**Kick-off: multi-head shell-making manipulator**

Investment foundries coat wax trees by hand or with one robot that carries one load at a time. Our customers want loading, slurry dipping and sanding to run together, with two trees at each. We build to order for single foundries, about 40 machines a year, and their own fitters must be able to buy spares locally.

**Trees**
- Up to 30 kg coated, 400 mm across and 500 mm long. The centre of mass is at most 210 mm below the cross pin.
- Each hangs on a 20 mm rod with a 12 × 70 mm cross pin. The rod ends 35 to 40 mm above the pin.

**Motion**
- Next station within 5 s.
- Pins down to 950 mm above the floor, then at least 800 mm of lift at up to 200 mm/s.
- Full-size trees turn from hanging to level within 3 s, and on to at least 130° from hanging, to drain.
- Each tree spins at 5 to 35 rpm, either way, at any tilt.

**Site**
- Moving trees stay inside a 3.5 m circle and under a 3.2 m ceiling.
- The site crane lifts 2 t.
- Supply is 380 V three-phase, fused at 32 A, and air at 6 bar.
- Two shifts a day in slurry splash and fine sand. Electrical enclosures to IP54.
- No tree may drop when power or air fails, or when someone presses stop.

**Cost and shop**
- Build cost below €45,000.
- We are a plate fabrication and machine shop. At this volume there is no money for patterns or press tools, and our largest mill takes work up to 1.5 m long.

# The design

Three jobs at once, two trees at each, means six trees in the air. One articulated robot does the jobs in turn, so it fails the first need. Three separate machines would need three foundations and a hand-over between them. I put three heads 120° apart on one slewing column: a 120° turn moves every pair to its next station.

**How far out, how high**

Two 400 mm trees side by side need more than 400 mm between spindles. I take 450 mm, which leaves 50 mm between trees. The tilt axis lies 730 mm from the slew axis. A full-size tree, hung below its clamp, then sweeps a radius of about 1.6 m. The tilt axis travels from 1,100 to 2,000 mm above the floor, and the pin hangs 239 mm below it, so the pin comes down to 861 mm.

**Slewing without letting sand at the teeth**

With six trees held out level I estimate 600 kg m², of which the trees are 6 × 30 × 1.2² = 260. Reaching 36°/s (0.63 rad/s) in 0.5 s takes 600 × 0.63 / 0.5 = 756 N m. An external gear would sit in falling sand, so I choose a ball slewing ring with 82 internal teeth of module 6. An 18-tooth pinion on a 40:1 planetary reducer gives 182:1. A 7.2 N m servo then gives 7.2 × 182 × 0.9 = 1,180 N m, and I rate the axis at 1,100. At the 2,700 N m peak the tooth force is 2,700 / 0.246 = 11 kN. Over 56 mm of engaged face that is about 100 MPa at the tooth root, against some 200 that tempered 42CrMo4 bears when the load reverses.

The drive stands in a hexagonal cabinet on the turntable, with the main switchgear. A slip ring with an air passage on the axis lets the column turn endlessly.

**A column that can be milled**

A cast column needs a pattern, which 40 a year won't pay for. I weld three 19 mm rail plates and three 6.35 mm webs into a closed tube, all laser-cut from S235. Welding pulls it out of true, so the rail seats and both ends are milled afterwards. The tube is 1,277 mm long and fits our mill. Foot and roof stand out far beyond the rail seats and would block the cutter, so they are screwed on afterwards. Dowels in radial slots centre them.

For the lift, a belt is cheap, but a broken belt drops a head. I use a 32 × 10 ball screw hung from bearings at the roof, with a braked 9.55 N m servo. That gives 9.55 × 2π / 0.01 × 0.9 = 5.4 kN against about 1.9 kN for a loaded head with its carriage, which I estimate at 195 kg. With the trees level, about 850 N m tips the carriage. Its guide blocks are 180 mm apart, so each takes 850 / 0.18 / 2 = 2.4 kN of its 38.7 kN. Folded covers, rubber lips and a polypropylene strip through the arm keep sand off screw and rails.

**Tilting two trees with one gearbox**

Two level trees ask 2 × 30 × 9.81 × 0.45 = 265 N m. I add about 40 N m for the head's own off-balance and 25 N m to accelerate, in all 330. A right-angle planetary would waste less power but costs more. An 80:1 worm gearbox with a hollow shaft takes one 40 mm shaft straight through, with a swing frame keyed to each end, and its motor stands upright behind the tilt axis. The motor could give 9.55 × 80 × 0.55 = 420 N m, but the gearbox limits the joint to 365. That is the thinnest margin of any drive here.

Each spindle has its own 750 W servo and a 50:1 worm gearbox good for 39 N m. A tree 100 mm off balance needs 30 × 9.81 × 0.1 = 29 N m. The spindle is 42CrMo4, bored 16 mm for the clamp's hose and switch lead. At the lower bearing seat, 25 mm across, a level tree and the clamp bend it with 108 N m, or 85 MPa, reversed at every turn. Even tripled by the shoulder's notch, that is 255 MPa against the 400 or so this steel endures when tempered. Absolute encoders still know the hook's direction after a power cut, so the controller can turn it to face the loader.

**Holding a tree with nothing switched on**

A clamp that air closes lets go when a hose bursts. Mine is closed by springs, and air only opens it. The cross pin drops into a hook whose 25° flank pulls the rod against its slot, and two round jaws with 8° wedges slide over the pin.

The worst case is a level tree with the hook facing down. The rod's end bears 35 mm above the pin, so the pin pushes out with 294 × 245 / 35 = 2.06 kN. The flank turns that into 960 N against the jaws, or about 1.0 kN with the tree raised a little further. On 8° wedges that is 140 N pushing back, even without friction. Two springs at 3.2 N/mm, compressed 38.5 mm, hold with 245 N. A 50 mm cylinder pulls 990 N at 6 bar, against 390 N of spring when open. A switch must see the jaws home before a head tilts or spins.

**Lines, assembly and service**

Each carriage is fed by a cable chain of 75 mm bend radius. One 16 mm sleeve per spindle arches across the tilt joint, and a rotary union feeds the hollow spindle. Cabinets and covers are laser-cut and folded, with foam gaskets and filtered fans.

Base, lower cabinet and column are welded and coated first. Then come ring, lower cabinet, slew drive, column, carriages and screws, and on top the roof with the lift motors. Tall cabinets and cable chains follow. Heads are built on a bench and bolted to their arms. For service, a plugged 32 mm hole in the turntable passes over each of the ring's 24 inner screws as the column slews. Servos, gearboxes, bearings and cylinders are standard sizes.

**Check against the brief**

- Six trees of 30 kg: met at the clamps by calculation, with 245 N of spring against 140 N.
- Next station in 5 s: met, 120 / 36 + 0.5 = 3.8 s.
- Pin height and lift: met, 861 mm and 900 mm, at 250 mm/s.
- Level in 3 s: not shown yet. The speed gives 90 / 45 + 0.5 = 2.5 s, but 330 of 365 N m leaves under a tenth, without a service factor for two shifts. The 40 N m off-balance is an estimate, to be measured on the first head. Both have to be worked out before release, and may call for a larger gearbox.
- 130° with full-size trees: met, 145°. The joint itself turns 180°, but a full-size tree would hit the cable duct before it stood upright, so the controller stops it at 145°. Only slimmer trees go upright. I accept that to keep the head close to the column.
- Spin: met, up to 40 rpm. These motors have no brakes, so an off-balance tree may turn when power is off. It can't fall.
- 3.5 m circle: met, about 3.2 m. The console is parked beside the base and must be anchored outside the sweep before work.
- 3.2 m ceiling: met, about 2.8 m with a tree swinging up at the top of the lift.
- 2 t crane: met on an estimated 1.55 t, to be weighed. Two of the three M20 eyes alone carry 1.72 t at 45°.
- Supply: met at 13 kW, about 25 A at a power factor of 0.8. The motors add up to 18 kW, so the controller must not run them all flat out.
- IP54: to be tested. First the console's desk and the drum's access cover need gaskets, and the junction box's open 5 mm drain a filter plug. None of these is in the model yet.
- Two shifts a day in slurry and sand: to be tested, above all the wear of seals, jaw wipers and worm wheels.
- Local spares: the bought parts are standard sizes, but what is in stock nearby has to be checked for each site.
- No dropped tree: springs hold the clamps, and brakes hold lift and tilt. That takes 1,900 × 0.01 / (2π) = 3.0 N m at a lift motor and 305 / 80 = 3.8 N m at a tilt motor, which the brakes' data sheets must confirm. Stop vents the air before the mains drop. To be tested on each machine.
- €45,000: not costed. The parts list has to be priced before release. Welded plate instead of castings, and worm gearboxes for nine of the ten reducers, serve it.

design.py (build123d, millimetres) builds the pieces and their assembly, and ends with product, the parts list, where each made piece names the folder of its shop programs. Its other words: bodies: what moves as one, the first standing still; joins: how the copies of a body hold; joints: a tree, each at 0 in the pose drawn; loops: pins that close a linkage; couples: gears, screws, belts and cables; springs: their two ends; cables: drawn only; order: each copy with the way it comes from, and how far; show: about six seconds of the product at work; stands: false if it is held, hung or bolted down; mounted: what a wall, door or bench holds; yearly: how many are made in a year; spec: the ratings, loads, sizes and flows of such a product; drives: what moves each axis; tools: tool points with their payload. Part 1 of 6:

FILE: design.py
"""Shell-making manipulator for investment casting: a slewing column with three lifting, tilting heads and six spinning clamps."""

import cmath
import math

from build123d import *


# Stock
SHEET = 1.9
THICK_SHEET = 3.04
PLATE_5 = 4.76
PLATE_6 = 6.35
PLATE_8 = 7.94
PLATE_10 = 9.53
PLATE_13 = 12.7
PLATE_16 = 15.88
PLATE_19 = 19.05
SEAT_DEPTH = 1  # milled off a plate where a ring, rail or block sits
FACED_19 = PLATE_19 - SEAT_DEPTH
SHEET_R = 2  # inside radius of bends in SHEET
THICK_R = 3.5  # inside radius of bends in THICK_SHEET
PLATE_R = 5  # inside radius of bends in PLATE_5
LEAD_IN = 1  # chamfer of bores, spigots and shaft ends
COVER_PLAY = 0.4  # on each side, where a folded cover goes over coated steel
PRESS = 0.03  # interference of dowels and of bearing rings in their bores
PITCH = {3: 0.5, 4: 0.7, 5: 0.8, 6: 1, 8: 1.25, 10: 1.5, 12: 1.75, 16: 2, 20: 2.5}
CLEAR = {3: 3.4, 4: 4.5, 5: 5.5, 6: 6.6, 8: 9, 10: 11, 12: 13.5, 16: 17.5}
CLINCH_HOLE = 6.4  # M5 self-clinching nut
WASHER_T = 1.6  # ISO 7089 M8
PLUG_HOLE = 18  # rubber hole plug
GASKET_W, TALL_GASKET_W, GASKET_T = 6, 8, 5  # foam strip
GASKET_GAP = PLATE_6 - THICK_SHEET  # a shut door or lid squeezes the foam by a third

# Axes
HEADS = {"A": (210, 1365), "B": (330, 1335), "C": (90, 1360)}  # bearing of each lift face, height of its tilt axis
CABINET_TURN = 60  # each tall cabinet stands so far round from its lift face
BASE_TURN = 5
LIFT_LOW, LIFT_HIGH = 1100, 2000
TILT_X = 730
TILT_RANGE = 180  # with trees of the largest size the controller stops at 145
SPINDLE_X, SPINDLE_Y = 40, 225  # from the middle of the tilt axis
CLAMP_STROKE = 25
SLEW_REDUCTION, TILT_REDUCTION, SPIN_REDUCTION = 40, 80, 50
SCREW_LEAD = 10
PAYLOAD, TREE_Z = 30, -450  # a coated tree, and its centre of mass from the tilt axis

# Base
FLOOR_SIDE, FLOOR_CORNER = 880, 40
ANCHOR_PITCH, ANCHOR_HOLE = 740, 22  # for four floor anchors M20
DRUM_R, BASE_TOP = 300, 280
DRUM_GAP = 0.2  # root gap of the seam at the back, in degrees
ACCESS_Z, ACCESS_D, ACCESS_HOLE = 140, 170, 130
ACCESS_SCREW_ANGLE = 14.5
DRUM_PORT_Z, DRUM_PORT = 160, 64
GUSSET_TOE, GUSSET_TOE_H, GUSSET_H, GUSSET_LAND = 400, 45, 180, 22
DRUM_TOP, BRIDGE_TOP = BASE_TOP - FACED_19, BASE_TOP + SEAT_DEPTH
BASE_FLANGE_D, BASE_WINDOW_D, BASE_BRIDGE, BASE_CABLE_HOLE = 624, 480, 160, 50
JUNCTION_X, JUNCTION_W, JUNCTION_LOW, JUNCTION_TOP = -495, 140, 115, 210
JUNCTION_LID_SKIRT = 17
JUNCTION_OPENING_L, JUNCTION_OPENING_W, JUNCTION_OPENING_X = 174, 116, -398
JUNCTION_DRAIN, JUNCTION_DRAIN_Y, JUNCTION_EARTH_X, JUNCTION_EARTH_Y = 5, -48, -470, -25
JUNCTION_GROMMET, AIR_HOSE_X, AIR_ELBOW_GAP, SWITCH_LEAD_X, SWITCH_LEAD_Z = 12, -345, 14, -322, 166
JUNCTION_PORT_Z = 160
AIR_UNIT_X, AIR_UNIT_Z = -420, 160
MAINS_X, GLAND_HOLE = -462, 25.2  # cable gland M25 x 1.5
MAINS_ROW_X, MAINS_BLOCKS = -401, [(17.5, 78, 58)] * 3 + [(10.2, 48, 47)] * 2  # width, length and height of three fuse holders and two earth terminals
SIGNAL_ROW_X, SIGNAL_BLOCKS = -332, [(3.5, 33, 28)] * 22  # for the slip ring's 18 signals and the slew's switch
END_STOP, ROW_TAB = 5, 7  # both rows lie across the box, their screws so far beyond the end stops
CONNECTOR_PITCH, CONNECTOR_HOLE = 56, 25
TAB_BEARINGS, TAB_Z, TAB_W = (205, 295), 240, 28  # the first tab carries the slew's reference switch
SLEW_FLAG_R, SLEW_FLAG_BEARING, SLEW_FLAG_Z = 380, 307.5, 278  # a screw hangs from the turntable down to that height

# Slew drive: ball slewing ring 013.25.630, planetary reducer of frame 142
RING_OUTER_PCD, RING_INNER_PCD, RING_SCREWS, RING_H = 696, 564, 24, 80
RING_SEAT_D, RING_SPIGOT_D = 470, 628  # inner edges of the milled seats on base flange and turntable
RING_ACCESS, RING_ACCESS_BEARING = 32, 30  # a plugged hole in the turntable, behind a door: slewing brings each screw of the inner ring under it
MODULE, RING_TEETH, PINION_TEETH, BACKLASH = 6, 82, 18, 0.4
PINION_Y = MODULE * (RING_TEETH - PINION_TEETH) / 2
PINION_Z, PINION_FACE, PINION_L, PINION_HUB_D, PINION_RECESS_D, PINION_RECESS = 284, 60, 74, 70, 58, 20
REDUCER_PILOT, REDUCER_PCD = 130, 165
SLIP_RING_D, SLIP_RING_PCD, SLIP_RING_HOLE = 100, 128, 160  # it lifts out through the turntable
SLIP_ARM_W, SLIP_ARM_L, SLIP_ARM_H, SLIP_ARM_SCREW_X, SLIP_ARM_SCREW_Z = 40, 78, 50, (96, 120), 32
SLIP_ARM_GAP, SLIP_SLEEVE_D, SLIP_SLEEVE_L, SLIP_SLOT = 4, 10, 12, (16, 10.4)  # a sleeve floats in the arm's slot, which passes only torque

# Shafts of 40 with DIN 6885 keys 12 x 8
SHAFT_D, SHAFT_PLAY = 40, 0.04
KEY_W, KEY_H, KEY_IN_SHAFT, KEY_IN_HUB = 12, 8, 5, 3.3
END_WASHER_D, END_WASHER_T = 52, 6

# Lower cabinet
HEX_SIDE = 460
HEX_FLAT = HEX_SIDE * math.cos(math.radians(30))
HEX_LOW, HEX_TOP = BASE_TOP + RING_H, 890
HEX_BEND_R = 8
HEX_FACES = range(30, 390, 60)
TURNTABLE_TOP = HEX_LOW + FACED_19
DECK_OPENING = 536
OPENING_W, OPENING_H, OPENING_Z, DOOR_GAP = 320, 356, 624, 2
LOW_HINGE_Y, LOW_HINGE_Z = -(OPENING_W - DOOR_GAP) / 2, (520, 725)
LOW_LOCK_Y, LOCK_HOLE = 105, 22.3
HINGE_ACROSS, HINGE_ALONG, HINGE_LEAF, HINGE_PIN = 26, 28, 4, 5.2
LOW_DOOR_SWING, TALL_DOOR_SWING = 163, 110  # then the hinge's screw heads meet, and the tall door the lift cover
DOOR_STOP_W, DOOR_STOP_H, DOOR_STOP_OPEN_Y, DOOR_STOP_OPEN_H = 364, 396, (-150, 125), 336  # a frame behind each opening
CAM_RAMP_W, CAM_RAMP_H = 5.5, 2.2  # the lock's cam draws the door onto its gasket
PANEL_X, PANEL_W, PANEL_H, PANEL_FOOT = 170, 340, 420, 50

# Column and lift: rails of size 30, ball screw 32 x 10
COLUMN_TOP = 2205
FOOT_TOP, ROOF_LOW = HEX_TOP + PLATE_19, COLUMN_TOP - PLATE_19
COLUMN_MID = (HEX_TOP + COLUMN_TOP) / 2
LOBE_X, LOBE_W, LOBE_CORNER = 448, 250, 3
CORE_FLAT = 258  # where the tall cabinets bear
FOOT_OPENING = 300
RAIL_X, RAIL_Y = 260, 88
RAIL_L, RAIL_W, RAIL_H, RAIL_PITCH, RAIL_SCREWS = 1260, 28, 26, 80, 16
RAIL_PLAY = 0.5  # the left rail lies against its shoulder, the right one is set parallel to it
BLOCK_H, BLOCK_PITCH, BLOCK_Z = 45, 40, 90
RAIL_PLATE_BACK = RAIL_X + SEAT_DEPTH - PLATE_19
RAIL_PLATE_MID = RAIL_PLATE_BACK + PLATE_19 / 2
WEB_X = 225
WEB_W = 2 * (RAIL_PLATE_BACK - WEB_X * math.cos(math.radians(CABINET_TURN))) / math.sin(math.radians(CABINET_TURN))
WEB_PORT, WEB_PORT_Z, WEB_SHORT = 50, (960, 2110), 0.5  # the webs end short of the rail plates' milled ends
PORT_COLLAR = (62, 82)  # foam, from web to cabinet
LIMIT_Y, LIMIT_PAST, LIMIT_GAP = 40, 2, 2  # the switches sense the carriage plate so far past its range, at that gap
ROOF_SCREW_Y, FOOT_SCREW_Y, DOWEL_D, DOWEL_L = 60, (-60, -20, 20, 60), 8, 24
DOWEL_SLOT = (12, DOWEL_D + 0.06)  # three radial slots centre foot and roof on the dowels, whatever the error of their pitch
LIFTING_R, LIFTING_THREAD = 160, 20  # three plugged threads in the roof for eye bolts DIN 580 M20, 860 kg each at 45 degrees
ROOF_PORT_X, ROOF_PORT = 210, 40
ROOF_CABLES = ((-8, 7), (8, 11))  # place and diameter of the encoder's and the motor's cable in the roof's grommet
BUFFER_X, BUFFER_Y, BUFFER_D, BUFFER_H = 335, 75, 40, 35  # when they have given their whole 16, steel is still 8 from steel
SCREW_X = 360
HOUSING_D, HOUSING_H, HOUSING_FLANGE, HOUSING_FLANGE_T, HOUSING_FLANGE_D = 100, 132, 130, 14, 165
HOUSING_PILOT, HOUSING_PILOT_L, HOUSING_PCD = 66, 15, 82
HOUSING_CHAMBER, HOUSING_CHAMBER_Z, HOUSING_NECK, NUT_WASHER_T = 70, 24, 44, 2  # the locknut stands in the chamber, where its socket fits
COUPLING_Z, COUPLING_SCREW_Y, COUPLING_SCREW_Z = 33, 19, (15, 63)
HOUSING_WINDOW_X, HOUSING_WINDOW_SEAT = -39.5, 22  # a plugged window for each screw of the coupling
SCREW_LAND_D, SCREW_LAND_L, SCREW_FLATS, SCREW_FLATS_Z = 30, 14, 27, (18, 30)  # above the screw's foot: the seal's land, and flats for a spanner
SCREW_BEARING_D, SCREW_BEARING_W, SCREW_BEARING_Z = 52, 15, -9  # 7205
CIRCLIP_GROOVE_D, CIRCLIP_GROOVE_W = 55, 2.15  # DIN 472 52 x 2
FOOT_HOUSING_D, FOOT_HOUSING_H, FOOT_HOUSING_PCD, FOOT_HOUSING_SEAT, FOOT_HOUSING_NECK = 88, 32, 72, 7, 42
FOOT_BEARING_D, FOOT_BEARING_W, FOOT_FLOAT = 47, 12, 3  # 6005: it passes the nut plate on the screw, and its outer ring floats so far above the seat
FOOT_GROOVE_D, FOOT_GROOVE_W, FOOT_CIRCLIP_T = 23.9, 1.3, 1.2  # DIN 471 25 x 1.2
COVER_BACK, COVER_SLOT, COVER_SCREW_X, COVER_SCREW_Y = 300, 140, 340, 78
LIP_SCREWS, LIP_PITCH = 13, 100
LIP_Y, LIP_W, LIP_T, LIP_L, LIP_BAR_W = 63, 25, 2, 1272, 16  # a rubber lip closes the slot up to the arm
STRIP_T, STRIP_R, STRIP_CROWN, STRIP_WRAP, STRIP_STANDOFF, STRIP_LOW = 2, 38, 20, 85, 45, 806
STRIP_SLEEVE, STRIP_GROWTH = 12, 6  # the screws clamp sleeves; the lower one lies in a slot, as the strip grows when warm

# Servo flanges: side, spigot, bolt circle, screw, shaft, shaft length, flange thickness
SERVO_130 = (130, 110, 145, 8, 22, 55, 14)
SERVO_100 = (100, 80, 115, 8, 16, 40, 12)

# Tall cabinet
CABINET_W, CABINET_FRONT, CABINET_LIP = 376, 413, 16
TALL_DOOR_X, TALL_DOOR_DEPTH, TALL_DOOR_OVER = 440, 26, 7
COLLAR_X, COLLAR_Y = TALL_DOOR_X - SHEET - GASKET_GAP, CABINET_W / 2 - CABINET_LIP  # the rim that the door's gasket bears on
TALL_HINGE_X, TALL_HINGE_Z = (CABINET_FRONT + TALL_DOOR_X - TALL_DOOR_DEPTH) / 2, (1040, 2052)
TALL_LOCK_Y, TALL_LOCK_Z = 150, 1545
CABINET_SCREW_Y = 110
VENT_X, VENT_Z, VENT_L, VENT_W, VENT_PITCH, VENTS = 338, 1845, 88, 6, 12, 11
FAN_PITCH = 105
FILTER_W, FILTER_H, FILTER_T = 124, 140, 10  # behind each set of slots
CHAIN_PORT_X, CHAIN_PORT_Z, CHAIN_PORT_L, CHAIN_PORT_W = 333, 1440, 90, 28
FEED_PORT_X, FEED_PORT_Y, FEED_PORT = 320, 60, 50
MOUNT_STANDOFF, MOUNT_STANDOFF_D, MOUNT_W, MOUNT_LOW, MOUNT_TOP = 12, 8.7, 300, 1000, 2060
MOUNT_FACE = CORE_FLAT + MOUNT_STANDOFF + PLATE_5
BOARD_L, BOARD_W, BOARD_T, BOARD_HOLE_X, BOARD_HOLE_Y, BOARD_HOLE = 160, 90, 1.6, (-75, 0, 75), (-40, 40), 3.2
BOARD_Y, BOARD_Z, BOARD_STANDOFF = 60, 1290, 10
VALVE_SOCKETS, HOME_SOCKET, BRAKE_SOCKETS = (-64.5, -50.5), -13.5, (16.5, 43.5)  # along the board's upper edge
VALVE_COMMANDS, VALVE_SUPPLY, BRAKE_COMMANDS, BRAKE_SUPPLY = -48, -29.5, (19, 46), 64.5  # along its lower edge, where the home switch has its supply too
TILT_DRIVE_Y, LIFT_DRIVE_Y = 0, 92

# Switchgear on the mounting plates: width, height, depth
GEAR = {
    "Servo drive 2 kW": (82, 180, 130), "Servo drive 750 W": (55, 160, 130), "Terminal row": (200, 50, 48), "Clamp valve": (28, 90, 36),
    "PLC": (170, 90, 85), "Power supply": (65, 124, 127), "Circuit breaker": (54, 85, 72), "Contactor": (45, 80, 90), "Safety relay": (23, 100, 115),
    "Console terminals": (120, 40, 40), "Brake relay": (16, 78, 70), "Dump valve": (60, 110, 50),
}
GEAR_TAB = 9  # the screws stand so far above and below each unit
CABINET_GEAR = [
    ("Servo drive 2 kW", TILT_DRIVE_Y, 1880), ("Servo drive 2 kW", LIFT_DRIVE_Y, 1880), ("Servo drive 750 W", -115, 1640), ("Servo drive 750 W", -50, 1640),
    ("Clamp valve", -100, 1270), ("Clamp valve", -50, 1270), ("Terminal row", 30, 1100),
]
PANEL_GEAR = [
    ("Servo drive 2 kW", 122, 680), ("PLC", -70, 725), ("Power supply", 43, 560), ("Circuit breaker", -138, 560),
    ("Contactor", -85, 560), ("Contactor", -38, 560), ("Safety relay", -3, 560), ("Terminal row", -20, 445), ("Brake relay", 152, 515),
]
DUMP_VALVE_Y, DUMP_VALVE_Z = 40, 715  # on the back of the control panel

# Cable chain and duct
CHAIN_Y, CHAIN_W, CHAIN_T, CHAIN_R, CHAIN_PITCH, CHAIN_LINKS = 168, 76, 30, 75, 45, 30
CHAIN_PLAY = 1.5  # degrees beyond straight and beyond the full bend, at each pin
CHAIN_LUG = 26  # screws of the fixed end, to each side of the chain
HOSE_LANES, HOME_LANE, JAW_LANES, SPIN_LANES, TILT_LANE = (140, 147.5), 154, (159.5, 165), (172.5, 182.5), 194  # side by side in the chain
CHAIN_CABLES = [*zip(HOSE_LANES, (6, 6)), (HOME_LANE, 4), *zip(JAW_LANES, (4, 4)), *zip(SPIN_LANES, (8, 8)), (TILT_LANE, 10)]
SHELF_Z, SHELF_X, SHELF_L, SHELF_FLANGE, SHELF_WINDOW = 1593, (275, 392), 96, 30, (64, 20)
DUCT_X, DUCT_W, DUCT_T, DUCT_WALL, DUCT_CORNER = 525, 80, 30, 4, 6
DUCT_POST_Y, DUCT_TOP, DUCT_END = -22, 460, 214
DUCT_SLOT, DUCT_SLOT_R, DUCT_OUTLET, DUCT_OUTLET_Y = (66, 18), 5.5, (76, 18), 128
DUCT_SCREW_DROP, DUCT_SCREW_PITCH = 16, 50
CHAIN_X = DUCT_X - 2 * CHAIN_R

# Carriage; heights from the tilt axis
CARRIAGE_X, CARRIAGE_W, CARRIAGE_H, CARRIAGE_SINK, CARRIAGE_SINK_D = RAIL_X + BLOCK_H, 236, 280, 7, 15
CARRIAGE_NOTCH_W, CARRIAGE_NOTCH_H = 56, 25  # passes over the foot housing
PAD_L, PAD_W = 34, 44  # a pad at each corner of the carriage meets a buffer
ARM_ROOT_X, ARM_END_X = CARRIAGE_X + FACED_19, 590
ARM_INSIDE, ARM_LOW, ARM_TOP, ARM_TAPER_X = 106, -87, 96, 430
ARM_ROOT_H, ARM_NECK_X = 110, 356  # the neck leaves room for the screws of the blocks
ARM_PORT_X, ARM_PORT_Z, ARM_PORT = 532, 10, 40
ARM_SCREW_X, ARM_SCREW_Z = 540, -22  # a screw shuts a spare thread for a clip
ARM_END_W, ARM_END_LOW, ARM_END_TOP = 164, -100, 106
ARM_TOP_X, ARM_TOP_W = 502, 140
NUT_PLATE_END, NUT_D, NUT_PCD, NUT_ANGLES = 410, 50, 65, (45, 90, 135, 225, 270, 315)
NUT_TOP, NUT_SEAT = PLATE_19 / 2 - SEAT_DEPTH, NUT_D + 1  # the nut finds its place on the screw before its flange is tightened
NUT_LAND_X, NUT_LAND_W, NUT_LAND_R = 326, 86, 25  # milled square to the carriage's back

# Tilt: worm reducer of 90 centres; places from the middle of the tilt axis
WORM_X, WORM_FLANGE_Z, WORM_FRONT, WORM_HUB_W, WORM_FOOT_T = -90, 125, 105, 140, 16
WORM_SCREW_Y, WORM_SCREW_Z = 66, 80
WORM_SIDE_Y, WORM_SIDE_PCD, WORM_SIDE_BOSS, WORM_SIDE_THREAD = 67, 130, 22, 15  # four M10 in each side face, as on worm gearboxes of size 090
WORM_COVER_X, WORM_COVER_D, WORM_COVER_W, WORM_COVER_PCD = -95, 64, 122, 48  # a round cover on each side
NAME_W, NAME_H, NAME_STANDOFF, NAME_HOLES = 116, 205, 20, (100, 176)  # the plate is a little narrower than the reducer, so that the spinning clamps pass it
TILT_SHAFT_L, TILT_KEY_L, HUB_KEY_L, HUB_KEY_Y = 314, 100, 50, 118
HUB_D, HUB_FLANGE_D, HUB_FLANGE_T, HUB_PILOT, HUB_PILOT_L, HUB_PCD = 70, 120, 12, 60, 8, 96
HUB_LUG_W, HUB_LUG_L, HUB_LUG_ROOT_R = 30, 20, 7  # a lug on the boss, as high as the flange
TILT_STOP_D, TILT_STOP_BORE, TILT_STOP_H, TILT_OVERRUN = 160, 80, 130, 3  # each hub's lug meets an end of its stop so many degrees past the range
FLAG_OUT, FLAG_THREAD = 14, 15  # a screw stands so far out of the lug, for the home switch
HOME_Y, HOME_BRACKET_X, HOME_BRACKET_L, HOME_SCREW_X, HOME_SCREW_Y = 80, (-20, 95), 91, (55, 85), 35

# The lines of each spindle cross the tilt joint in one sleeve. Between the arm's clip and the cheek's first clip it is 390 long, and rolls;
# it keeps 12 from the spinning clamp at any tilt. A clip: x and z of the sleeve, its bearing from the screw, and the spacer under it.
LOOP_D, CLIP_OFFSET, CLIP_H, CLIP_W, CLIP_T = 16, 15, 10, 12, 2
ARM_CLIP = (537, 60, 180, 20)
CHEEK_CLIPS = ((-55, 62, 90, 20), (-62, -70, 240, 0), (84, 0, 0, 0))
LOOP_TOP = 182

# Swing housing
SWING_IN, SWING_OUT, SWING_BACK, SWING_FRONT, SWING_LOW, SWING_TOP = 150, 300, -80, 100, -120, 200
CHEEK_IN = SWING_IN + PLATE_13
SWING_FLOOR_TOP = SWING_LOW + PLATE_16
SWING_PORT_X, SWING_PORT_Z, SWING_PORT = 42, 150, 40
MOTOR_PORT_Y, MOTOR_PORT = 262, 20  # in the shell's back; the motor's plug passes it
MOTOR_OPENING = SERVO_100[0] + 2  # the shell slides off over the motor, which is screwed straight to its reducer
MOTOR_SEAL = MOTOR_OPENING + 2 * GASKET_W + 2  # a foam frame round that opening bears on a rim of the reducer's flange
FRONT_FLANGE, FRONT_SCREW_X, FRONT_SCREW_PITCH = 25, 85, 80

# Spindle: two taper roller bearings 32005, shaft seal 30 x 47 x 7, worm reducer of 40 centres
SPIN_CASE_Z, SPIN_HUB_Z, SPIN_PILOT, SPIN_PCD, SPIN_SCREW_ANGLES = 36, 39, 56, 75, (35, 105, -105, -35)
QUILL_D, QUILL_PILOT, QUILL_BORE, QUILL_NECK = 92, 60, 47, 41
TAPER_W, TAPER_LOW, TAPER_HIGH = 15, -109, -53
SPINDLE_SEAL_Z = SWING_LOW + LEAD_IN
V_RING_FREE, V_RING_FITTED = 7.5, 6  # widths of a V-ring V-30A, whose lip presses on the steel back of the shaft seal
SPIN_WORM_BOX, SPIN_ACCESS = 52, 7  # the reducer's case round its worm, and the plugged hole to the set screw
SPINDLE_TOP, SPINDLE_DRIVE_D, SPINDLE_JOURNAL, SPINDLE_SHANK = 47, 22, 25, 30
SPINDLE_SHOULDER_Z = -SPIN_HUB_Z - 1  # the reducer's hub floats on its key: only the taper bearings hold the spindle lengthwise
SPINDLE_BORE, SPINDLE_BORE_Z, SPINDLE_WAY = 16, -36, 11
UNION_THREAD, UNION_THREAD_L, UNION_ROOM_L, UNION_STUB_L = 16, 12, 25, 8  # M16 x 1; the union's fitting hangs in the room below the thread
UNION_D, UNION_TOP, UNION_INLET_H, UNION_HOSE_Y, UNION_LEAD_X, UNION_LEAD_Y = 32, 112, 12, -2, -11, 3.8
UNION_FITTING_D, UNION_FITTING_L, UNION_FITTING_THREAD = 8, 14.5, 3.5
SPINDLE_KEY_W, SPINDLE_KEY_L, SPINDLE_KEY_DEPTH, SPINDLE_KEY_Z = 6, 50, 3.5, -5
SPINDLE_FLANGE_D, SPINDLE_FLANGE_T, SPINDLE_PILOT, SPINDLE_PILOT_L, SPINDLE_SCREWS = 58, 8, 24, 3, (26, 38)
SPINDLE_SEAT = SPINDLE_JOURNAL + 0.02  # m6, ground
SPINDLE_PORT, SPINDLE_PORT_Z = 10, -135
SPINDLE_LINES = ((UNION_HOSE_Y, 4), (2.2, 3))  # y and diameter of the hose and of the switch's lead in that port

# Clamp, for a tree rod of 20 that ends 35 to 40 above its cross pin of 12 x 70; places from the spindle's axis
# Two springs drive wedge jaws over the cross pin, where they lock themselves; air only draws them back, and a switch tells that they are home.
TREE_ROD, TREE_PIN = 20, 12
CLAMP_BACK, CLAMP_FRONT, CLAMP_W, CLAMP_TOP, CLAMP_LOW, CLAMP_EDGE, CLAMP_BEVEL = -32, 30, 76, -155, -295, 4, 10
CLAMP_SLOT, CLAMP_SLOT_X, CLAMP_SLOT_TOP, CLAMP_SLOT_R = TREE_ROD + 0.4, -TREE_ROD / 2, -165, 8.5
HOOK_SEAT_Z, HOOK_LIP, HOOK_MOUTH, HOOK_BACK, HOOK_ROOF_Z, HOOK_R = -239, 4, 14, -7, -216, 5
HOOK_FLANK, HOOK_LEDGE = 25, 30  # degrees from upright and from level
CLAMP_SCREW_Y, CLAMP_SCREW_Z, CLAMP_SINK, CLAMP_SINK_D = 27, (-188, -272), 11, 11
JAW_D, JAW_Y, JAW_Z, JAW_L, JAW_TENON, JAW_TENON_L = 16, 23, -225.5, 69, 12, 3.5
JAW_WEDGE, JAW_WEDGE_DEPTH = 8, 2.7  # degrees, and depth at the nose: it catches a pin that lies 2.2 high, and meets a seated one 2.5 before the stroke ends
JAW_BUSH_D, JAW_BUSH_L, JAW_WIPER_L, JAW_WAY = 22, 16, 4, 17
JAW_BOSS_W, JAW_BOSS_L = 28, 16  # a boss on the body's back keeps wipers and bushes behind all of the wedges' travel
JAW_DRAIN, JAW_DRAIN_X = 10, -22.5  # lets out what the wipers scrape off
YOKE_W, YOKE_H, YOKE_GROOVE, YOKE_GROOVE_DEPTH = 106, 26, JAW_TENON + 0.2, 3
YOKE_SINK, YOKE_SCREW_SINK, YOKE_SCREW_ROOM = 7.5, 6.5, (18, 12)  # rod and screws are sunk in the yoke, the head of the rod's screw in the boss
GUIDE_Y, GUIDE_D, GUIDE_L = 43, 12, 100  # a pin in each spring
SPRING_D, SPRING_WIRE, SPRING_COILS, SPRING_FREE = 18, 2.2, 19, 117  # shot-peened; the two press with 245 N on a gripped tree and 390 N when open
BOX_L, BOX_W, BOX_WALL, BOX_CORNER, BOX_SCREW_IN, BOX_HOSE_HOLE = 120, 110, 10, 4, 10, 10
BOX_WINDOW = (2 * JAW_Y + JAW_BOSS_W + 0.4, JAW_BOSS_W + 0.4)
CYLINDER_W, CYLINDER_L, CYLINDER_PITCH, CYLINDER_PORT_Z, CYLINDER_ROD_D, CYLINDER_ROD_OUT = 64, 55.5, 50, 45, 20, 8  # short-stroke cylinder 50 x 25
AIR_PORT, AIR_PORT_PITCH, AIR_FITTING_H = 13.16, 1.337, 16  # G1/4
BOX_BACK = CLAMP_BACK - BOX_L
CYLINDER_X = BOX_BACK + BOX_WALL
ROD_END = CYLINDER_L + CYLINDER_ROD_OUT + CLAMP_STROKE
SPRING_L = ROD_END - YOKE_SINK
YOKE_X, HOSE_X = CYLINDER_X + SPRING_L, CYLINDER_X + CYLINDER_PORT_Z
JAW_SWITCH_X, JAW_SWITCH_Y = YOKE_X - 1, 12  # it sees the yoke only when the noses are 4 or more past the middle of the pin

# Console and pedals
CONSOLE_AT, CONSOLE_TURN = (-954, 682), 3  # as parked; for work it is anchored outside the sweep of the trees
CONSOLE_FOOT, CONSOLE_EAR, CONSOLE_ANCHOR = 360, 42, 14
POST, POST_WALL, POST_CORNER, POST_PORT_Z = 60, 4, 6, 125
CONSOLE_W, CONSOLE_LOW, CONSOLE_TOP, CONSOLE_BACK, CONSOLE_CHIN, CONSOLE_BROW, CONSOLE_LIP = 370, 905, 1260, 85, -75, -125, 35
CONSOLE_PORT, PEDAL_PORT, PEDAL_PORT_Z, CONSOLE_TERMINALS_Z = 40, 20, 45, 1030
DESK_LEAN, DESK_KNEE, DESK_FLANGE, DESK_SCREW_Y = 14, 948, 32, 150
SCREEN_UP, SCREEN_CUT, SCREEN_SCREWS = 195, (176, 236), (192, 252)
BUTTON_UP, BUTTON_PITCH, BUTTON_HOLE = 45, 56, 22.3
PEDALS_AT, PEDALS_TURN, PEDAL_PITCH = (-985, 155), 55, 106

# Earth studs M6, welded on inside
STUD_L, STUD_FLANGE_T, TERMINAL_T, TERMINAL_L, TERMINAL_WIRE = 12, 1, 1, 26.5, 2.8
LOCK_WASHER_T = 1.4  # NF E 25-511 Z8, pressed flat
LOW_STRAP_Y, LOW_STRAP_Z, TALL_STRAP_X, TALL_STRAP_Y, TALL_STRAP_Z = (-195, -120), 480, (330, 375), -140, 1120

UP, DOWN, OUT, IN, LEFT, RIGHT = (0, 0, 1), (0, 0, -1), (1, 0, 0), (-1, 0, 0), (0, 1, 0), (0, -1, 0)
ABOVE, BELOW = (Align.CENTER, Align.CENTER, Align.MIN), (Align.CENTER, Align.CENTER, Align.MAX)
HERE, FLIP = Location(), Rot(180, 0, 0)


# Features that the pieces share. A spot is a place on a face, its z pointing out of the metal.

def spot(x, y, z, way=UP):
    return Location(Plane((x, y, z), z_dir=way))


def spots(xs, ys, zs, way=UP):
    each = [v if isinstance(v, (tuple, list)) else (v,) for v in (xs, ys, zs)]
    return [spot(x, y, z, way) for x in each[0] for y in each[1] for z in each[2]]


def pair(pitch, middle=0):
    return (middle - pitch / 2, middle + pitch / 2)


def polar(r, angle):
    return (r * math.cos(math.radians(angle)), r * math.sin(math.radians(angle)))


def circle_of(pcd, count, z, way=UP, start=45):
    return [spot(*polar(pcd / 2, start + 360 * k / count), z, way) for k in range(count)]


def moved(frame, places):
    return [frame * p for p in places]


def raised(places, by):
    return [p * Pos(0, 0, by) for p in places]


def at_lifts(places, turn=0):
    return [Rot(0, 0, bearing + turn) * p for bearing, _ in HEADS.values() for p in places]


def block(x, y, z, mode=Mode.ADD):
    with Locations((sum(x) / 2, sum(y) / 2, sum(z) / 2)):
        Box(abs(x[1] - x[0]), abs(y[1] - y[0]), abs(z[1] - z[0]), mode=mode)


def boss(places, d, height):
    with Locations(*places):
        Cylinder(d / 2, height, align=ABOVE)


def bore(places, d, depth):
    with Locations(*places):
        Cylinder(d / 2, depth, align=BELOW, mode=Mode.SUBTRACT)


def drill(places, d, depth):
    """A blind hole that ends in the point of a 118 degree drill."""
    bore(places, d, depth)
    with Locations(*raised(places, -depth)):
        Cone(0, d / 2, d / 2 * math.tan(math.radians(31)), align=BELOW, mode=Mode.SUBTRACT)


def tap(places, d, depth):
    """A blind thread, drilled three pitches deeper."""
    drill(places, round(d - PITCH[d], 1), depth + 3 * PITCH[d])
    bore(places, d, depth)


def seat(places, d, depth, both_ends=False):
    """A bore that locates something, with its lead-in."""
    bore(places, d, depth)
    with Locations(*places, *[p * Pos(0, 0, -depth) * FLIP for p in places if both_ends]):
        Cone(d / 2, d / 2 + LEAD_IN, LEAD_IN, align=BELOW, mode=Mode.SUBTRACT)


def turned(*outline):
    """The half section of a round piece, from its corners (diameter, z)."""
    with BuildSketch(Plane.XZ) as section:
        Polygon(*[(d / 2, z) for d, z in outline], align=None)
    return section.sketch


def bent(line, t, r):
    """The section of a bent sheet: t thick to the left of the line, r inside each bend."""
    near = [Vector(*p) for p in line]
    ways = [(b - a).normalized() for a, b in zip(near, near[1:])]
    sides = [Vector(-w.Y, w.X) for w in ways]
    far = [p + (a + b) * (t / (1 + a.dot(b))) for p, a, b in zip(near, sides[:1] + sides, sides + sides[-1:])]
    with BuildSketch() as section:
        Polygon(*[(p.X, p.Y) for p in near + far[::-1]], align=None)
        for k in range(1, len(near) - 1):
            inner, outer = (far[k], near[k]) if ways[k - 1].cross(ways[k]).Z > 0 else (near[k], far[k])
            for corner, radius in ((outer, r + t), (inner, r)):
                fillet(min(section.vertices(), key=lambda v: (Vector(v) - corner).length), radius)
    return section.sketch


def across(y):
    """The plane at that y, drawn in x and z; it extrudes toward -y."""
    return Plane.XZ.offset(-y)


def gear_outline(teeth, tip, root, thinner):
    """Involute teeth of MODULE and 20 degrees, the first on +x, each thinner than half a pitch by so much."""
    pitch_r = MODULE * teeth / 2
    base_r = pitch_r * math.cos(math.radians(20))

    def half(r):
        involute = [math.tan(a) - a for a in (math.radians(20), math.acos(min(base_r / r, 1)))]
        return math.degrees((math.pi * MODULE / 2 - thinner) / (2 * pitch_r) + involute[0] - involute[1])

    start, edges = max(root, base_r), []
    radii = [start + (tip - start) * f for f in (0, 0.1, 0.3, 0.65, 1)]
    for k in range(teeth):
        middle = 360 * k / teeth
        for side in (-1, 1):
            flank = [polar(r, middle + side * half(r)) for r in radii]
            edges += [Edge.make_three_point_arc(*flank[:3]), Edge.make_three_point_arc(*flank[2:])]
            if root < start:
                edges.append(Edge.make_line(polar(root, middle + side * half(root)), flank[0]))
        edges.append(Edge.make_three_point_arc(*[polar(tip, middle + side * half(tip)) for side in (-1, 0, 1)]))
        edges.append(Edge.make_three_point_arc(polar(root, middle + half(root)), polar(root, middle + 180 / teeth), polar(root, middle + 360 / teeth - half(root))))
    return Face(Wire(edges))


def gear_spots(gear, x):
    """The two screws of each unit on an upright mounting plate."""
    return [s for name, y, z in gear for s in spots(x, y, pair(GEAR[name][1] + 2 * GEAR_TAB, z), OUT)]


def hinge_spots(hinges, side):
    """The screws of the fixed (-1) or the moving (1) leaves."""
    return [h * s for h in hinges for s in spots(side * HINGE_ACROSS / 2, pair(HINGE_ALONG), 0)]


def key_seat(x, z):
    """The floor of a keyway in a shaft along z."""
    return upright(x, 0, z) * Rot(0, 0, 90)


def row_width(blocks):
    """Of a row of terminals, with its end stops."""
    return sum(width for width, _, _ in blocks) + 2 * END_STOP


def row_places(blocks):
    """The middle of each terminal, along its row."""
    return [row_width(blocks[:k]) - END_STOP + blocks[k][0] / 2 - row_width(blocks) / 2 for k in range(len(blocks))]


def row_spots(blocks):
    return spots(0, pair(row_width(blocks) + 2 * ROW_TAB), 0)


def clip_spot(clip, y, way):
    """The screw of a clip, on a face at that y; its x points to the sleeve."""
    x, z, bearing, _ = clip
    dx, dz = polar(CLIP_OFFSET, bearing)
    return Location(Plane((x - dx, y, z - dz), x_dir=(dx, 0, dz), z_dir=way))


def upright(x, y, z):
    """A frame on a face that looks along +x: its x to the left (+y), its y up."""
    return Location(Plane((x, y, z), x_dir=LEFT, z_dir=OUT))


# Hole patterns that two or more pieces share
RING_INNER_SPOTS = circle_of(RING_INNER_PCD, RING_SCREWS, BASE_TOP, start=0)
RING_OUTER_SPOTS = circle_of(RING_OUTER_PCD, RING_SCREWS, HEX_LOW, start=7.5)
RING_ACCESS_SPOT = spot(*polar(RING_INNER_PCD / 2, RING_ACCESS_BEARING), TURNTABLE_TOP)
SLIP_RING_SPOTS = circle_of(SLIP_RING_PCD, 4, BRIDGE_TOP)
REDUCER_SPOTS = moved(Pos(0, PINION_Y, 0), circle_of(REDUCER_PCD, 4, TURNTABLE_TOP))
ACCESS_SPOTS = [Rot(0, 0, 270 + a) * spot(DRUM_R, 0, ACCESS_Z, OUT) for a in pair(2 * ACCESS_SCREW_ANGLE)]
JUNCTION_LID_SPOTS = [s for way in (LEFT, RIGHT) for s in spots((JUNCTION_X + 20, -DRUM_R - 20), way[1] * JUNCTION_W / 2, JUNCTION_TOP - 9, way)]
AIR_UNIT_SPOTS = spots(pair(110, AIR_UNIT_X), -JUNCTION_W / 2, AIR_UNIT_Z + 15, RIGHT)
MAINS_SPOT = spot(MAINS_X, JUNCTION_W / 2, JUNCTION_PORT_Z, LEFT)
GROMMET_SPOTS = [spot(x, PLATE_5 - JUNCTION_W / 2, z, LEFT) for x, z in ((AIR_HOSE_X, AIR_UNIT_Z), (SWITCH_LEAD_X, SWITCH_LEAD_Z))]
TAB_SPOT = spot(SLEW_FLAG_R, 0, TAB_Z + PLATE_6)
SLEW_FLAG_SPOT = spot(*polar(SLEW_FLAG_R, SLEW_FLAG_BEARING), HEX_LOW, DOWN)
JUNCTION_END_SPOTS = spots(JUNCTION_X, pair(CONNECTOR_PITCH), JUNCTION_PORT_Z, IN)
JUNCTION_FLOOR = JUNCTION_LOW + PLATE_5
JUNCTION_ROWS = {"Junction terminals": (Pos(MAINS_ROW_X, 0, JUNCTION_FLOOR), MAINS_BLOCKS), "Signal terminals": (Pos(SIGNAL_ROW_X, 0, JUNCTION_FLOOR), SIGNAL_BLOCKS)}
JUNCTION_TERMINAL_SPOTS = [place * s for place, blocks in JUNCTION_ROWS.values() for s in row_spots(blocks)]
LOW_HINGES = [upright(HEX_FLAT, LOW_HINGE_Y, z) for z in LOW_HINGE_Z]
TALL_HINGES = [Location(Plane((TALL_HINGE_X, -CABINET_W / 2, z), x_dir=OUT, z_dir=RIGHT)) for z in TALL_HINGE_Z]
PANEL_FRAME = Rot(0, 0, 270)
PANEL_FOOT_SPOTS = spots(PANEL_X - PANEL_FOOT / 2 - 5, (*pair(190), *pair(280)), TURNTABLE_TOP)
DUMP_VALVE_FRAME = Location(Plane((PANEL_X - PLATE_5, DUMP_VALVE_Y, DUMP_VALVE_Z), x_dir=RIGHT, z_dir=IN))
DUMP_VALVE_SPOTS = moved(DUMP_VALVE_FRAME, spots(0, pair(GEAR["Dump valve"][1] + 2 * GEAR_TAB), 0))
SLIP_ARM_FOOT = spots(SLIP_ARM_SCREW_X, 0, TURNTABLE_TOP)
SLIP_ARM_HEAD = spots(SLIP_RING_D / 2, 0, TURNTABLE_TOP + SLIP_ARM_SCREW_Z, OUT)
COLUMN_SPOTS = at_lifts(spots(285, pair(70), HEX_TOP) + spots(368, pair(180), HEX_TOP))
FOOT_HOUSING_SPOTS = moved(Pos(SCREW_X, 0, 0), circle_of(FOOT_HOUSING_PCD, 4, FOOT_TOP))
RAIL_SPOTS = spots(RAIL_X, pair(2 * RAIL_Y), [COLUMN_MID + RAIL_PITCH * (k - (RAIL_SCREWS - 1) / 2) for k in range(RAIL_SCREWS)], OUT)
ROOF_SPOTS = spots(RAIL_PLATE_MID, pair(2 * ROOF_SCREW_Y), ROOF_LOW)
FOOT_SPOTS = spots(RAIL_PLATE_MID, FOOT_SCREW_Y, FOOT_TOP, DOWN)
DOWEL_SPOTS = [spot(RAIL_PLATE_MID, 0, FOOT_TOP, DOWN), spot(RAIL_PLATE_MID, 0, ROOF_LOW)]
LIFTING_SPOTS = at_lifts([spot(LIFTING_R, 0, COLUMN_TOP)])
HOUSING_SPOTS = circle_of(HOUSING_PCD, 4, 0, DOWN)
COUPLING_SPOTS = spots(0, COUPLING_SCREW_Y, COUPLING_SCREW_Z, IN)
WINDOW_SPOTS = moved(Pos(HOUSING_WINDOW_X, 0, COUPLING_Z), COUPLING_SPOTS)
LIMIT_Z = pair(LIFT_HIGH - LIFT_LOW + CARRIAGE_H + 2 * LIMIT_PAST, (LIFT_LOW + LIFT_HIGH) / 2)
LIMIT_SPOTS = spots(RAIL_X + SEAT_DEPTH, LIMIT_Y, LIMIT_Z, OUT)
EDGE_Z = (HEX_TOP + PLATE_19 / 2, COLUMN_TOP - PLATE_19 / 2)
LIP_SPOTS = spots(LOBE_X, COVER_SCREW_Y, [COLUMN_MID + LIP_PITCH * (k - (LIP_SCREWS - 1) / 2) for k in range(LIP_SCREWS)], OUT)
MOUNT_SPOTS = spots(CORE_FLAT, pair(MOUNT_W - 20), (MOUNT_LOW + 15, 1480, MOUNT_TOP - 15), OUT)
BOARD_FRAME = upright(MOUNT_FACE, BOARD_Y, BOARD_Z)
BOARD_SPOTS = moved(BOARD_FRAME, spots(BOARD_HOLE_X, BOARD_HOLE_Y, 0))
FAN_SPOTS, OUTLET_SPOTS = [spots(pair(FAN_PITCH, VENT_X), way[1] * CABINET_W / 2, pair(FAN_PITCH, VENT_Z), way) for way in (LEFT, RIGHT)]
CHAIN_FOOT_SPOTS = spots(pair(2 * CHAIN_LUG, CHAIN_X), CHAIN_Y, SHELF_Z)
DUCT_SPOTS = spots(DUCT_X - DUCT_T / 2, pair(DUCT_SCREW_PITCH, CHAIN_Y), DUCT_TOP - DUCT_SCREW_DROP, IN)
BLOCK_SPOTS = [s for y in pair(2 * RAIL_Y) for z in pair(2 * BLOCK_Z) for s in spots(CARRIAGE_X, pair(BLOCK_PITCH, y), pair(BLOCK_PITCH, z), OUT)]
NUT_SPOTS = [spot(*polar(NUT_PCD / 2, a), 0) for a in NUT_ANGLES]
WORM_SPOTS = spots(ARM_END_X, pair(2 * WORM_SCREW_Y), pair(2 * WORM_SCREW_Z), OUT)
NAME_SPOTS = spots(WORM_FRONT, pair(NAME_HOLES[0]), pair(NAME_HOLES[1]), OUT)
HOME_BRACKET_SPOTS = spots(HOME_SCREW_X, HOME_SCREW_Y, ARM_END_LOW, DOWN)
HOME_SWITCH_SPOTS = spots(8, pair(10, HOME_Y), ARM_END_LOW)
HUB_FRAME = Location(Plane((0, WORM_HUB_W / 2, 0), x_dir=OUT, z_dir=LEFT))
HUB_L = SWING_IN - WORM_HUB_W / 2
HUB_SPOTS = circle_of(HUB_PCD, 6, HUB_L, DOWN, start=0)
TILT_STOP_FRAMES = [Location(Plane((0, way[1] * WORM_SIDE_Y, 0), x_dir=middle, z_dir=way)) for way, middle in ((LEFT, IN), (RIGHT, OUT))]  # the left lug swings through the front, the right one through the back
TILT_STOP_SPOTS = [s for s in circle_of(WORM_SIDE_PCD, 4, 0) if s.position.X > 0]
WORM_SIDE_SPOTS = [frame * s for frame in TILT_STOP_FRAMES for s in circle_of(WORM_SIDE_PCD, 4, 0)]
QUILL_SPOTS = circle_of(SPIN_PCD, 4, 0, DOWN)
SPIN_CASE_SPOTS = [spot(*polar(SPIN_PCD / 2, a), -SPIN_CASE_Z) for a in SPIN_SCREW_ANGLES]
SHELL_BACK_SPOTS = spots(SWING_BACK + SHEET, SWING_IN + PLATE_13 / 2, (-30, 160), IN)
SHELL_TOP_SPOTS = spots(10, SWING_IN + PLATE_13 / 2, SWING_TOP - SHEET)
SHELL_FLOOR_SPOTS = spots(SWING_BACK + SHEET, SWING_OUT - 35, SWING_LOW + PLATE_16 / 2, IN)
FRONT_TOP_SPOTS = spots(FRONT_SCREW_X, pair(FRONT_SCREW_PITCH, SPINDLE_Y), SWING_TOP)
FRONT_LOW_SPOTS = spots(FRONT_SCREW_X, pair(FRONT_SCREW_PITCH, SPINDLE_Y), SWING_LOW, DOWN)
SPIN_MOTOR_FRAME = Location(Plane((0, SWING_OUT, 0), x_dir=OUT, z_dir=LEFT))
MOTOR_PORT_SPOT = spot(SWING_BACK, MOTOR_PORT_Y, 0, IN)
SPINDLE_SPOTS = spots(pair(SPINDLE_SCREWS[0]), pair(SPINDLE_SCREWS[1]), CLAMP_TOP)
CLAMP_SPOTS = spots(CLAMP_BACK, pair(2 * CLAMP_SCREW_Y), CLAMP_SCREW_Z, OUT)
JAW_SEATS = spots(CLAMP_BACK - JAW_BOSS_L, pair(2 * JAW_Y), JAW_Z, IN)
JAW_SWITCH_SPOT = spot(JAW_SWITCH_X, JAW_SWITCH_Y, CLAMP_TOP)
JAW_SCREW_SPOTS, ROD_SCREW_SPOT = spots(YOKE_X, pair(2 * JAW_Y), JAW_Z, IN), spot(YOKE_X + PLATE_13, 0, JAW_Z, OUT)
GUIDE_SPOTS = spots(BOX_BACK, pair(2 * GUIDE_Y), JAW_Z, IN)
CYLINDER_SPOTS = spots(BOX_BACK, pair(CYLINDER_PITCH), pair(CYLINDER_PITCH, JAW_Z), IN)
BOX_SPOTS = [spots((BOX_BACK + BOX_SCREW_IN, CLAMP_BACK - BOX_SCREW_IN), way[1] * BOX_W / 2, (CLAMP_LOW + BOX_WALL / 2, CLAMP_TOP - BOX_WALL / 2), way) for way in (LEFT, RIGHT)]
POST_SPOTS = spots(POST / 2, 0, pair(CONNECTOR_PITCH, POST_PORT_Z), OUT)
DESK_FRAME = Pos(CONSOLE_CHIN - SHEET, 0, DESK_KNEE) * Rot(0, DESK_LEAN - 90, 0)  # x up the slope, z toward the operator
DESK_TOP_X = CONSOLE_CHIN - SHEET + (CONSOLE_TOP - THICK_SHEET - DESK_KNEE) * math.tan(math.radians(DESK_LEAN))
DESK_LOW_SPOTS = spots(CONSOLE_CHIN, pair(2 * DESK_SCREW_Y), CONSOLE_LOW + 21, IN)
DESK_TOP_SPOTS = spots(DESK_TOP_X + 19, pair(2 * DESK_SCREW_Y), CONSOLE_TOP)
BUTTONS = [DESK_FRAME * Pos(BUTTON_UP, BUTTON_PITCH * (2.5 - k), 0) for k in range(6)]
SCREEN_SPOTS = spots(pair(SCREEN_SCREWS[0]), pair(SCREEN_SCREWS[1]), 0, DOWN)
CONSOLE_TERMINALS = Location(Plane((CONSOLE_BACK - THICK_SHEET, 0, CONSOLE_TERMINALS_Z), x_dir=RIGHT, z_dir=IN))

# Earth points: z along the stud, x the way that the wire leaves
JUNCTION_EARTH = Location(Plane((JUNCTION_EARTH_X, JUNCTION_EARTH_Y, JUNCTION_FLOOR), x_dir=LEFT, z_dir=UP))
TURNTABLE_EARTH = Location(Plane((255, -150, TURNTABLE_TOP), x_dir=LEFT, z_dir=UP))
SECOND_EARTH = Location(Plane((-130, 0, TURNTABLE_TOP), x_dir=RIGHT, z_dir=UP))
LOW_EARTHS = [Location(Plane((HEX_FLAT - t, y, LOW_STRAP_Z), x_dir=UP, z_dir=IN)) for t, y in zip((PLATE_6, THICK_SHEET), LOW_STRAP_Y)]
CABINET_EARTHS = [Location(Plane((x, SHEET - CABINET_W / 2, TALL_STRAP_Z), x_dir=way, z_dir=LEFT)) for x, way in zip(TALL_STRAP_X, (DOWN, UP))]
TALL_DOOR_EARTH = Location(Plane((TALL_DOOR_X - SHEET, TALL_STRAP_Y, TALL_STRAP_Z), x_dir=UP, z_dir=IN))


def cover_spots(zs):
    """The screws of a lift cover on the left of its lobe."""
    return spots(LOBE_X, COVER_SCREW_Y, zs, OUT) + spots(COVER_SCREW_X, LOBE_W / 2, zs, LEFT)


def cabinet_spots(zs):
    return spots(CORE_FLAT, pair(2 * CABINET_SCREW_Y), zs, OUT)


def servo_spots(size):
    return circle_of(size[2], 4, 0)

# Base

def make_floor_plate():
    with BuildPart() as plate:
        with BuildSketch():
            RectangleRounded(FLOOR_SIDE, FLOOR_SIDE, FLOOR_CORNER)
            with GridLocations(ANCHOR_PITCH, ANCHOR_PITCH, 2, 2):
                Circle(ANCHOR_HOLE / 2, mode=Mode.SUBTRACT)
        extrude(amount=PLATE_16)
    return plate.part


def rolled_round(bearing, z, d, middle):
    """What a circle of the flat becomes in a sheet that is rolled to the radius middle."""
    rim = [polar(d / 2, a) for a in range(0, 360, 15)]
    with BuildPart() as plug:
        for r in (DRUM_R - 40, DRUM_R + 10):
            with BuildSketch(Plane(Rot(0, 0, bearing) * upright(r, 0, z))):
                with BuildLine():
                    Spline(*[(r * math.tan(u / middle), v) for u, v in rim], periodic=True)
                make_face()
        loft(ruled=True)
    return plug.part


def make_drum():
    with BuildPart() as drum:
        with BuildSketch(Plane.XZ.rotated((0, 0, 90 + DRUM_GAP / 2))):
            with Locations((DRUM_R, PLATE_16)):
                Rectangle(PLATE_10, DRUM_TOP - PLATE_16, align=(Align.MAX, Align.MIN))
        revolve(axis=Axis.Z, revolution_arc=360 - DRUM_GAP)
        add(rolled_round(270, ACCESS_Z, ACCESS_HOLE, DRUM_R - PLATE_10 / 2), mode=Mode.SUBTRACT)
        add(rolled_round(180, DRUM_PORT_Z, DRUM_PORT, DRUM_R - PLATE_10 / 2), mode=Mode.SUBTRACT)
        bore(ACCESS_SPOTS, 5, PLATE_10 + 1)
    return drum.part


def make_access_cover():
    with BuildPart() as cover:
        Cylinder(DRUM_R + SHEET, DRUM_TOP, align=ABOVE)
        Cylinder(DRUM_R, DRUM_TOP, align=ABOVE, mode=Mode.SUBTRACT)
        add(rolled_round(270, ACCESS_Z, ACCESS_D, DRUM_R + SHEET / 2), mode=Mode.INTERSECT)
        bore(raised(ACCESS_SPOTS, SHEET + 1), CLEAR[5], SHEET + 2)
    return cover.part


def make_gusset():
    with BuildPart() as gusset:
        with BuildSketch(across(PLATE_19 / 2)):
            Polygon((DRUM_R, 0), (GUSSET_TOE, 0), (GUSSET_TOE, GUSSET_TOE_H), (DRUM_R + GUSSET_LAND, GUSSET_H), (DRUM_R, GUSSET_H), align=None)
        extrude(amount=PLATE_19)
    return gusset.part


def make_switch_tab():
    with BuildPart() as tab:
        with BuildSketch(Plane.XY.offset(TAB_Z)):
            SlotCenterPoint((DRUM_R, 0), (SLEW_FLAG_R, 0), TAB_W)
            Circle(DRUM_R, mode=Mode.SUBTRACT)
        extrude(amount=PLATE_6)
        bore([TAB_SPOT], 12, PLATE_6)  # M12 x 1
    return tab.part


def ring_seat(z, inner):
    with BuildSketch(Plane.XY.offset(z)) as land:
        Circle(HEX_SIDE)
        Circle(inner / 2, mode=Mode.SUBTRACT)
    return land.sketch


def make_base_flange():
    with BuildPart() as flange:
        with BuildSketch() as windows:
            Circle(BASE_WINDOW_D / 2)
            Rectangle(BASE_BRIDGE, BASE_WINDOW_D, mode=Mode.SUBTRACT)
            fillet(windows.vertices(), 20)
        with BuildSketch(Plane.XY.offset(DRUM_TOP)) as outline:
            Circle(BASE_FLANGE_D / 2)
            Circle(BASE_CABLE_HOLE / 2, mode=Mode.SUBTRACT)
            add(windows.sketch, mode=Mode.SUBTRACT)
        extrude(outline.sketch, amount=PLATE_19)
        extrude(ring_seat(BASE_TOP, RING_SEAT_D), amount=SEAT_DEPTH, mode=Mode.SUBTRACT)
        bore(RING_INNER_SPOTS, 16, FACED_19)
        bore(SLIP_RING_SPOTS, 8, PLATE_19)
    return flange.part


def make_junction_box():
    half = JUNCTION_W / 2
    with BuildPart() as box:
        with BuildSketch(Plane.YZ.offset(JUNCTION_X + PLATE_5)):
            add(bent([(-half, JUNCTION_TOP), (-half, JUNCTION_LOW), (half, JUNCTION_LOW), (half, JUNCTION_TOP)], PLATE_5, PLATE_R))
        extrude(amount=-math.sqrt(DRUM_R**2 - (half - PLATE_5 - PLATE_R) ** 2) - JUNCTION_X - PLATE_5)
        bore([spot(0, 0, JUNCTION_TOP)], 2 * DRUM_R, JUNCTION_TOP)
        bore(JUNCTION_LID_SPOTS + AIR_UNIT_SPOTS + JUNCTION_TERMINAL_SPOTS, 4, PLATE_5)
        bore([MAINS_SPOT], GLAND_HOLE, PLATE_5)
        bore(GROMMET_SPOTS, JUNCTION_GROMMET, PLATE_5)
        bore([spot(JUNCTION_EARTH_X, JUNCTION_DRAIN_Y, JUNCTION_FLOOR)], JUNCTION_DRAIN, PLATE_5)
    return box.part


def make_junction_end():
    with BuildPart() as end:
        with BuildSketch(Plane.YZ.offset(JUNCTION_X)) as outline:
            with Locations((0, JUNCTION_LOW)):
                Rectangle(JUNCTION_W, JUNCTION_TOP - JUNCTION_LOW, align=(Align.CENTER, Align.MIN))
            fillet(outline.vertices().group_by(Axis.Y)[0], PLATE_R + PLATE_5)
        extrude(amount=PLATE_5)
        bore(JUNCTION_END_SPOTS, 4, PLATE_5)
        bore([spot(JUNCTION_X, 0, JUNCTION_PORT_Z, IN)], CONNECTOR_HOLE, PLATE_5)
    return end.part


def make_junction_rim():
    """Welded to box and drum all round; what runs down the drum stays outside the gasket."""
    with BuildPart() as rim:
        with BuildSketch(Plane.XY.offset(JUNCTION_TOP)):
            Rectangle(-JUNCTION_X, JUNCTION_W, align=(Align.MAX, Align.CENTER))
            Circle(DRUM_R, mode=Mode.SUBTRACT)
            with Locations((JUNCTION_OPENING_X, 0)):
                RectangleRounded(JUNCTION_OPENING_L, JUNCTION_OPENING_W, 3, mode=Mode.SUBTRACT)
        extrude(amount=THICK_SHEET)
    return rim.part


def make_junction_lid():
    """A skirt on three sides; the fourth follows the drum."""
    half, r, bend = JUNCTION_W / 2 + COVER_PLAY + SHEET, DRUM_R + 1, SHEET + SHEET_R
    low, top, end = JUNCTION_TOP - JUNCTION_LID_SKIRT, JUNCTION_TOP + THICK_SHEET + GASKET_GAP + SHEET, JUNCTION_X - SHEET - 0.5
    with BuildPart() as lid:
        with BuildSketch(Plane.YZ.offset(end + bend)):
            add(bent([(half, low), (half, top), (-half, top), (-half, low)], SHEET, SHEET_R))
        extrude(amount=-math.sqrt(r**2 - (half - bend) ** 2) - end - bend)
        with BuildSketch(across(half - bend)):
            add(bent([(MAINS_X, top), (end, top), (end, low)], SHEET, SHEET_R))
        extrude(amount=2 * (half - bend))
        bore([spot(0, 0, top)], 2 * r, top)
        bore(raised(JUNCTION_LID_SPOTS, COVER_PLAY + SHEET), CLEAR[4], SHEET)
    return lid.part


# Lower cabinet and slew drive

def hex_plate(z):
    with BuildSketch(Plane.XY.offset(z)) as outline:
        RegularPolygon(HEX_FLAT - PLATE_6, 6, major_radius=False)
        fillet(outline.vertices(), HEX_BEND_R + 2)
    return outline.sketch


def make_turntable():
    with BuildPart() as table:
        extrude(hex_plate(TURNTABLE_TOP), amount=-PLATE_19)
        extrude(ring_seat(HEX_LOW, RING_SPIGOT_D), amount=-SEAT_DEPTH, mode=Mode.SUBTRACT)
        bore(raised(RING_OUTER_SPOTS, FACED_19), CLEAR[16], FACED_19)
        bore([spot(0, 0, TURNTABLE_TOP)], SLIP_RING_HOLE, PLATE_19)
        bore([RING_ACCESS_SPOT], RING_ACCESS, PLATE_19)
        seat([spot(0, PINION_Y, TURNTABLE_TOP)], REDUCER_PILOT, PLATE_19)
        bore(REDUCER_SPOTS, 10, PLATE_19)
        bore(moved(PANEL_FRAME, PANEL_FOOT_SPOTS) + SLIP_ARM_FOOT, 8, PLATE_19)
        bore([SLEW_FLAG_SPOT], 8, FACED_19)
    return table.part


def make_lower_wall():
    """Half of the hexagon, from the middle of one face to the middle of the opposite one."""
    line = [polar(HEX_FLAT, -30), *[polar(HEX_SIDE, a) for a in (0, 60, 120)], polar(HEX_FLAT, 150)]
    with BuildPart() as wall:
        with BuildSketch(Plane.XY.offset(HEX_LOW)):
            add(bent(line, PLATE_6, HEX_BEND_R))
        extrude(amount=HEX_TOP - HEX_LOW)
        with Locations(*[Rot(0, 0, a) * upright(HEX_FLAT, 0, OPENING_Z) for a in (-30, 30, 90, 150)]):
            Box(OPENING_W, OPENING_H, 3 * PLATE_6, mode=Mode.SUBTRACT)
        bore([Rot(0, 0, a) * s for a in (30, 90, 150) for s in hinge_spots(LOW_HINGES, -1)], 5, PLATE_6)
    return wall.part


def make_deck():
    with BuildPart() as deck:
        extrude(hex_plate(HEX_TOP), amount=-PLATE_19)
        bore([spot(0, 0, HEX_TOP)], DECK_OPENING, PLATE_19)
        bore(at_lifts([spot(FEED_PORT_X, FEED_PORT_Y, HEX_TOP)], CABINET_TURN), FEED_PORT + 10, PLATE_19)
        bore(COLUMN_SPOTS, 12, PLATE_19)
    return deck.part


def make_lower_door():
    with BuildPart() as door:
        with BuildSketch(Plane(upright(HEX_FLAT, 0, OPENING_Z))):
            RectangleRounded(OPENING_W - 2 * DOOR_GAP, OPENING_H - 2 * DOOR_GAP, 2)
            with Locations((LOW_LOCK_Y, 0)):
                Circle(LOCK_HOLE / 2, mode=Mode.SUBTRACT)
        extrude(amount=-THICK_SHEET)
        bore(hinge_spots(LOW_HINGES, 1), CLINCH_HOLE, THICK_SHEET)
    return door.part


def make_door_stop():
    left, right = DOOR_STOP_OPEN_Y
    with BuildPart() as stop:
        with BuildSketch(Plane(upright(HEX_FLAT - PLATE_6, 0, OPENING_Z))):
            RectangleRounded(DOOR_STOP_W, DOOR_STOP_H, 3)
            with Locations(((left + right) / 2, 0)):
                RectangleRounded(right - left, DOOR_STOP_OPEN_H, 3, mode=Mode.SUBTRACT)
        extrude(amount=-THICK_SHEET)
    return stop.part


def make_control_panel():
    with BuildPart() as panel:
        with BuildSketch(across(PANEL_W / 2)):
            add(bent([(PANEL_X - PANEL_FOOT, TURNTABLE_TOP), (PANEL_X, TURNTABLE_TOP), (PANEL_X, TURNTABLE_TOP + PANEL_H)], PLATE_5, PLATE_R))
        extrude(amount=PANEL_W)
        bore(raised(PANEL_FOOT_SPOTS, PLATE_5), CLEAR[8], PLATE_5)
        bore(gear_spots(PANEL_GEAR, PANEL_X) + DUMP_VALVE_SPOTS, 4, PLATE_5)
    return panel.part
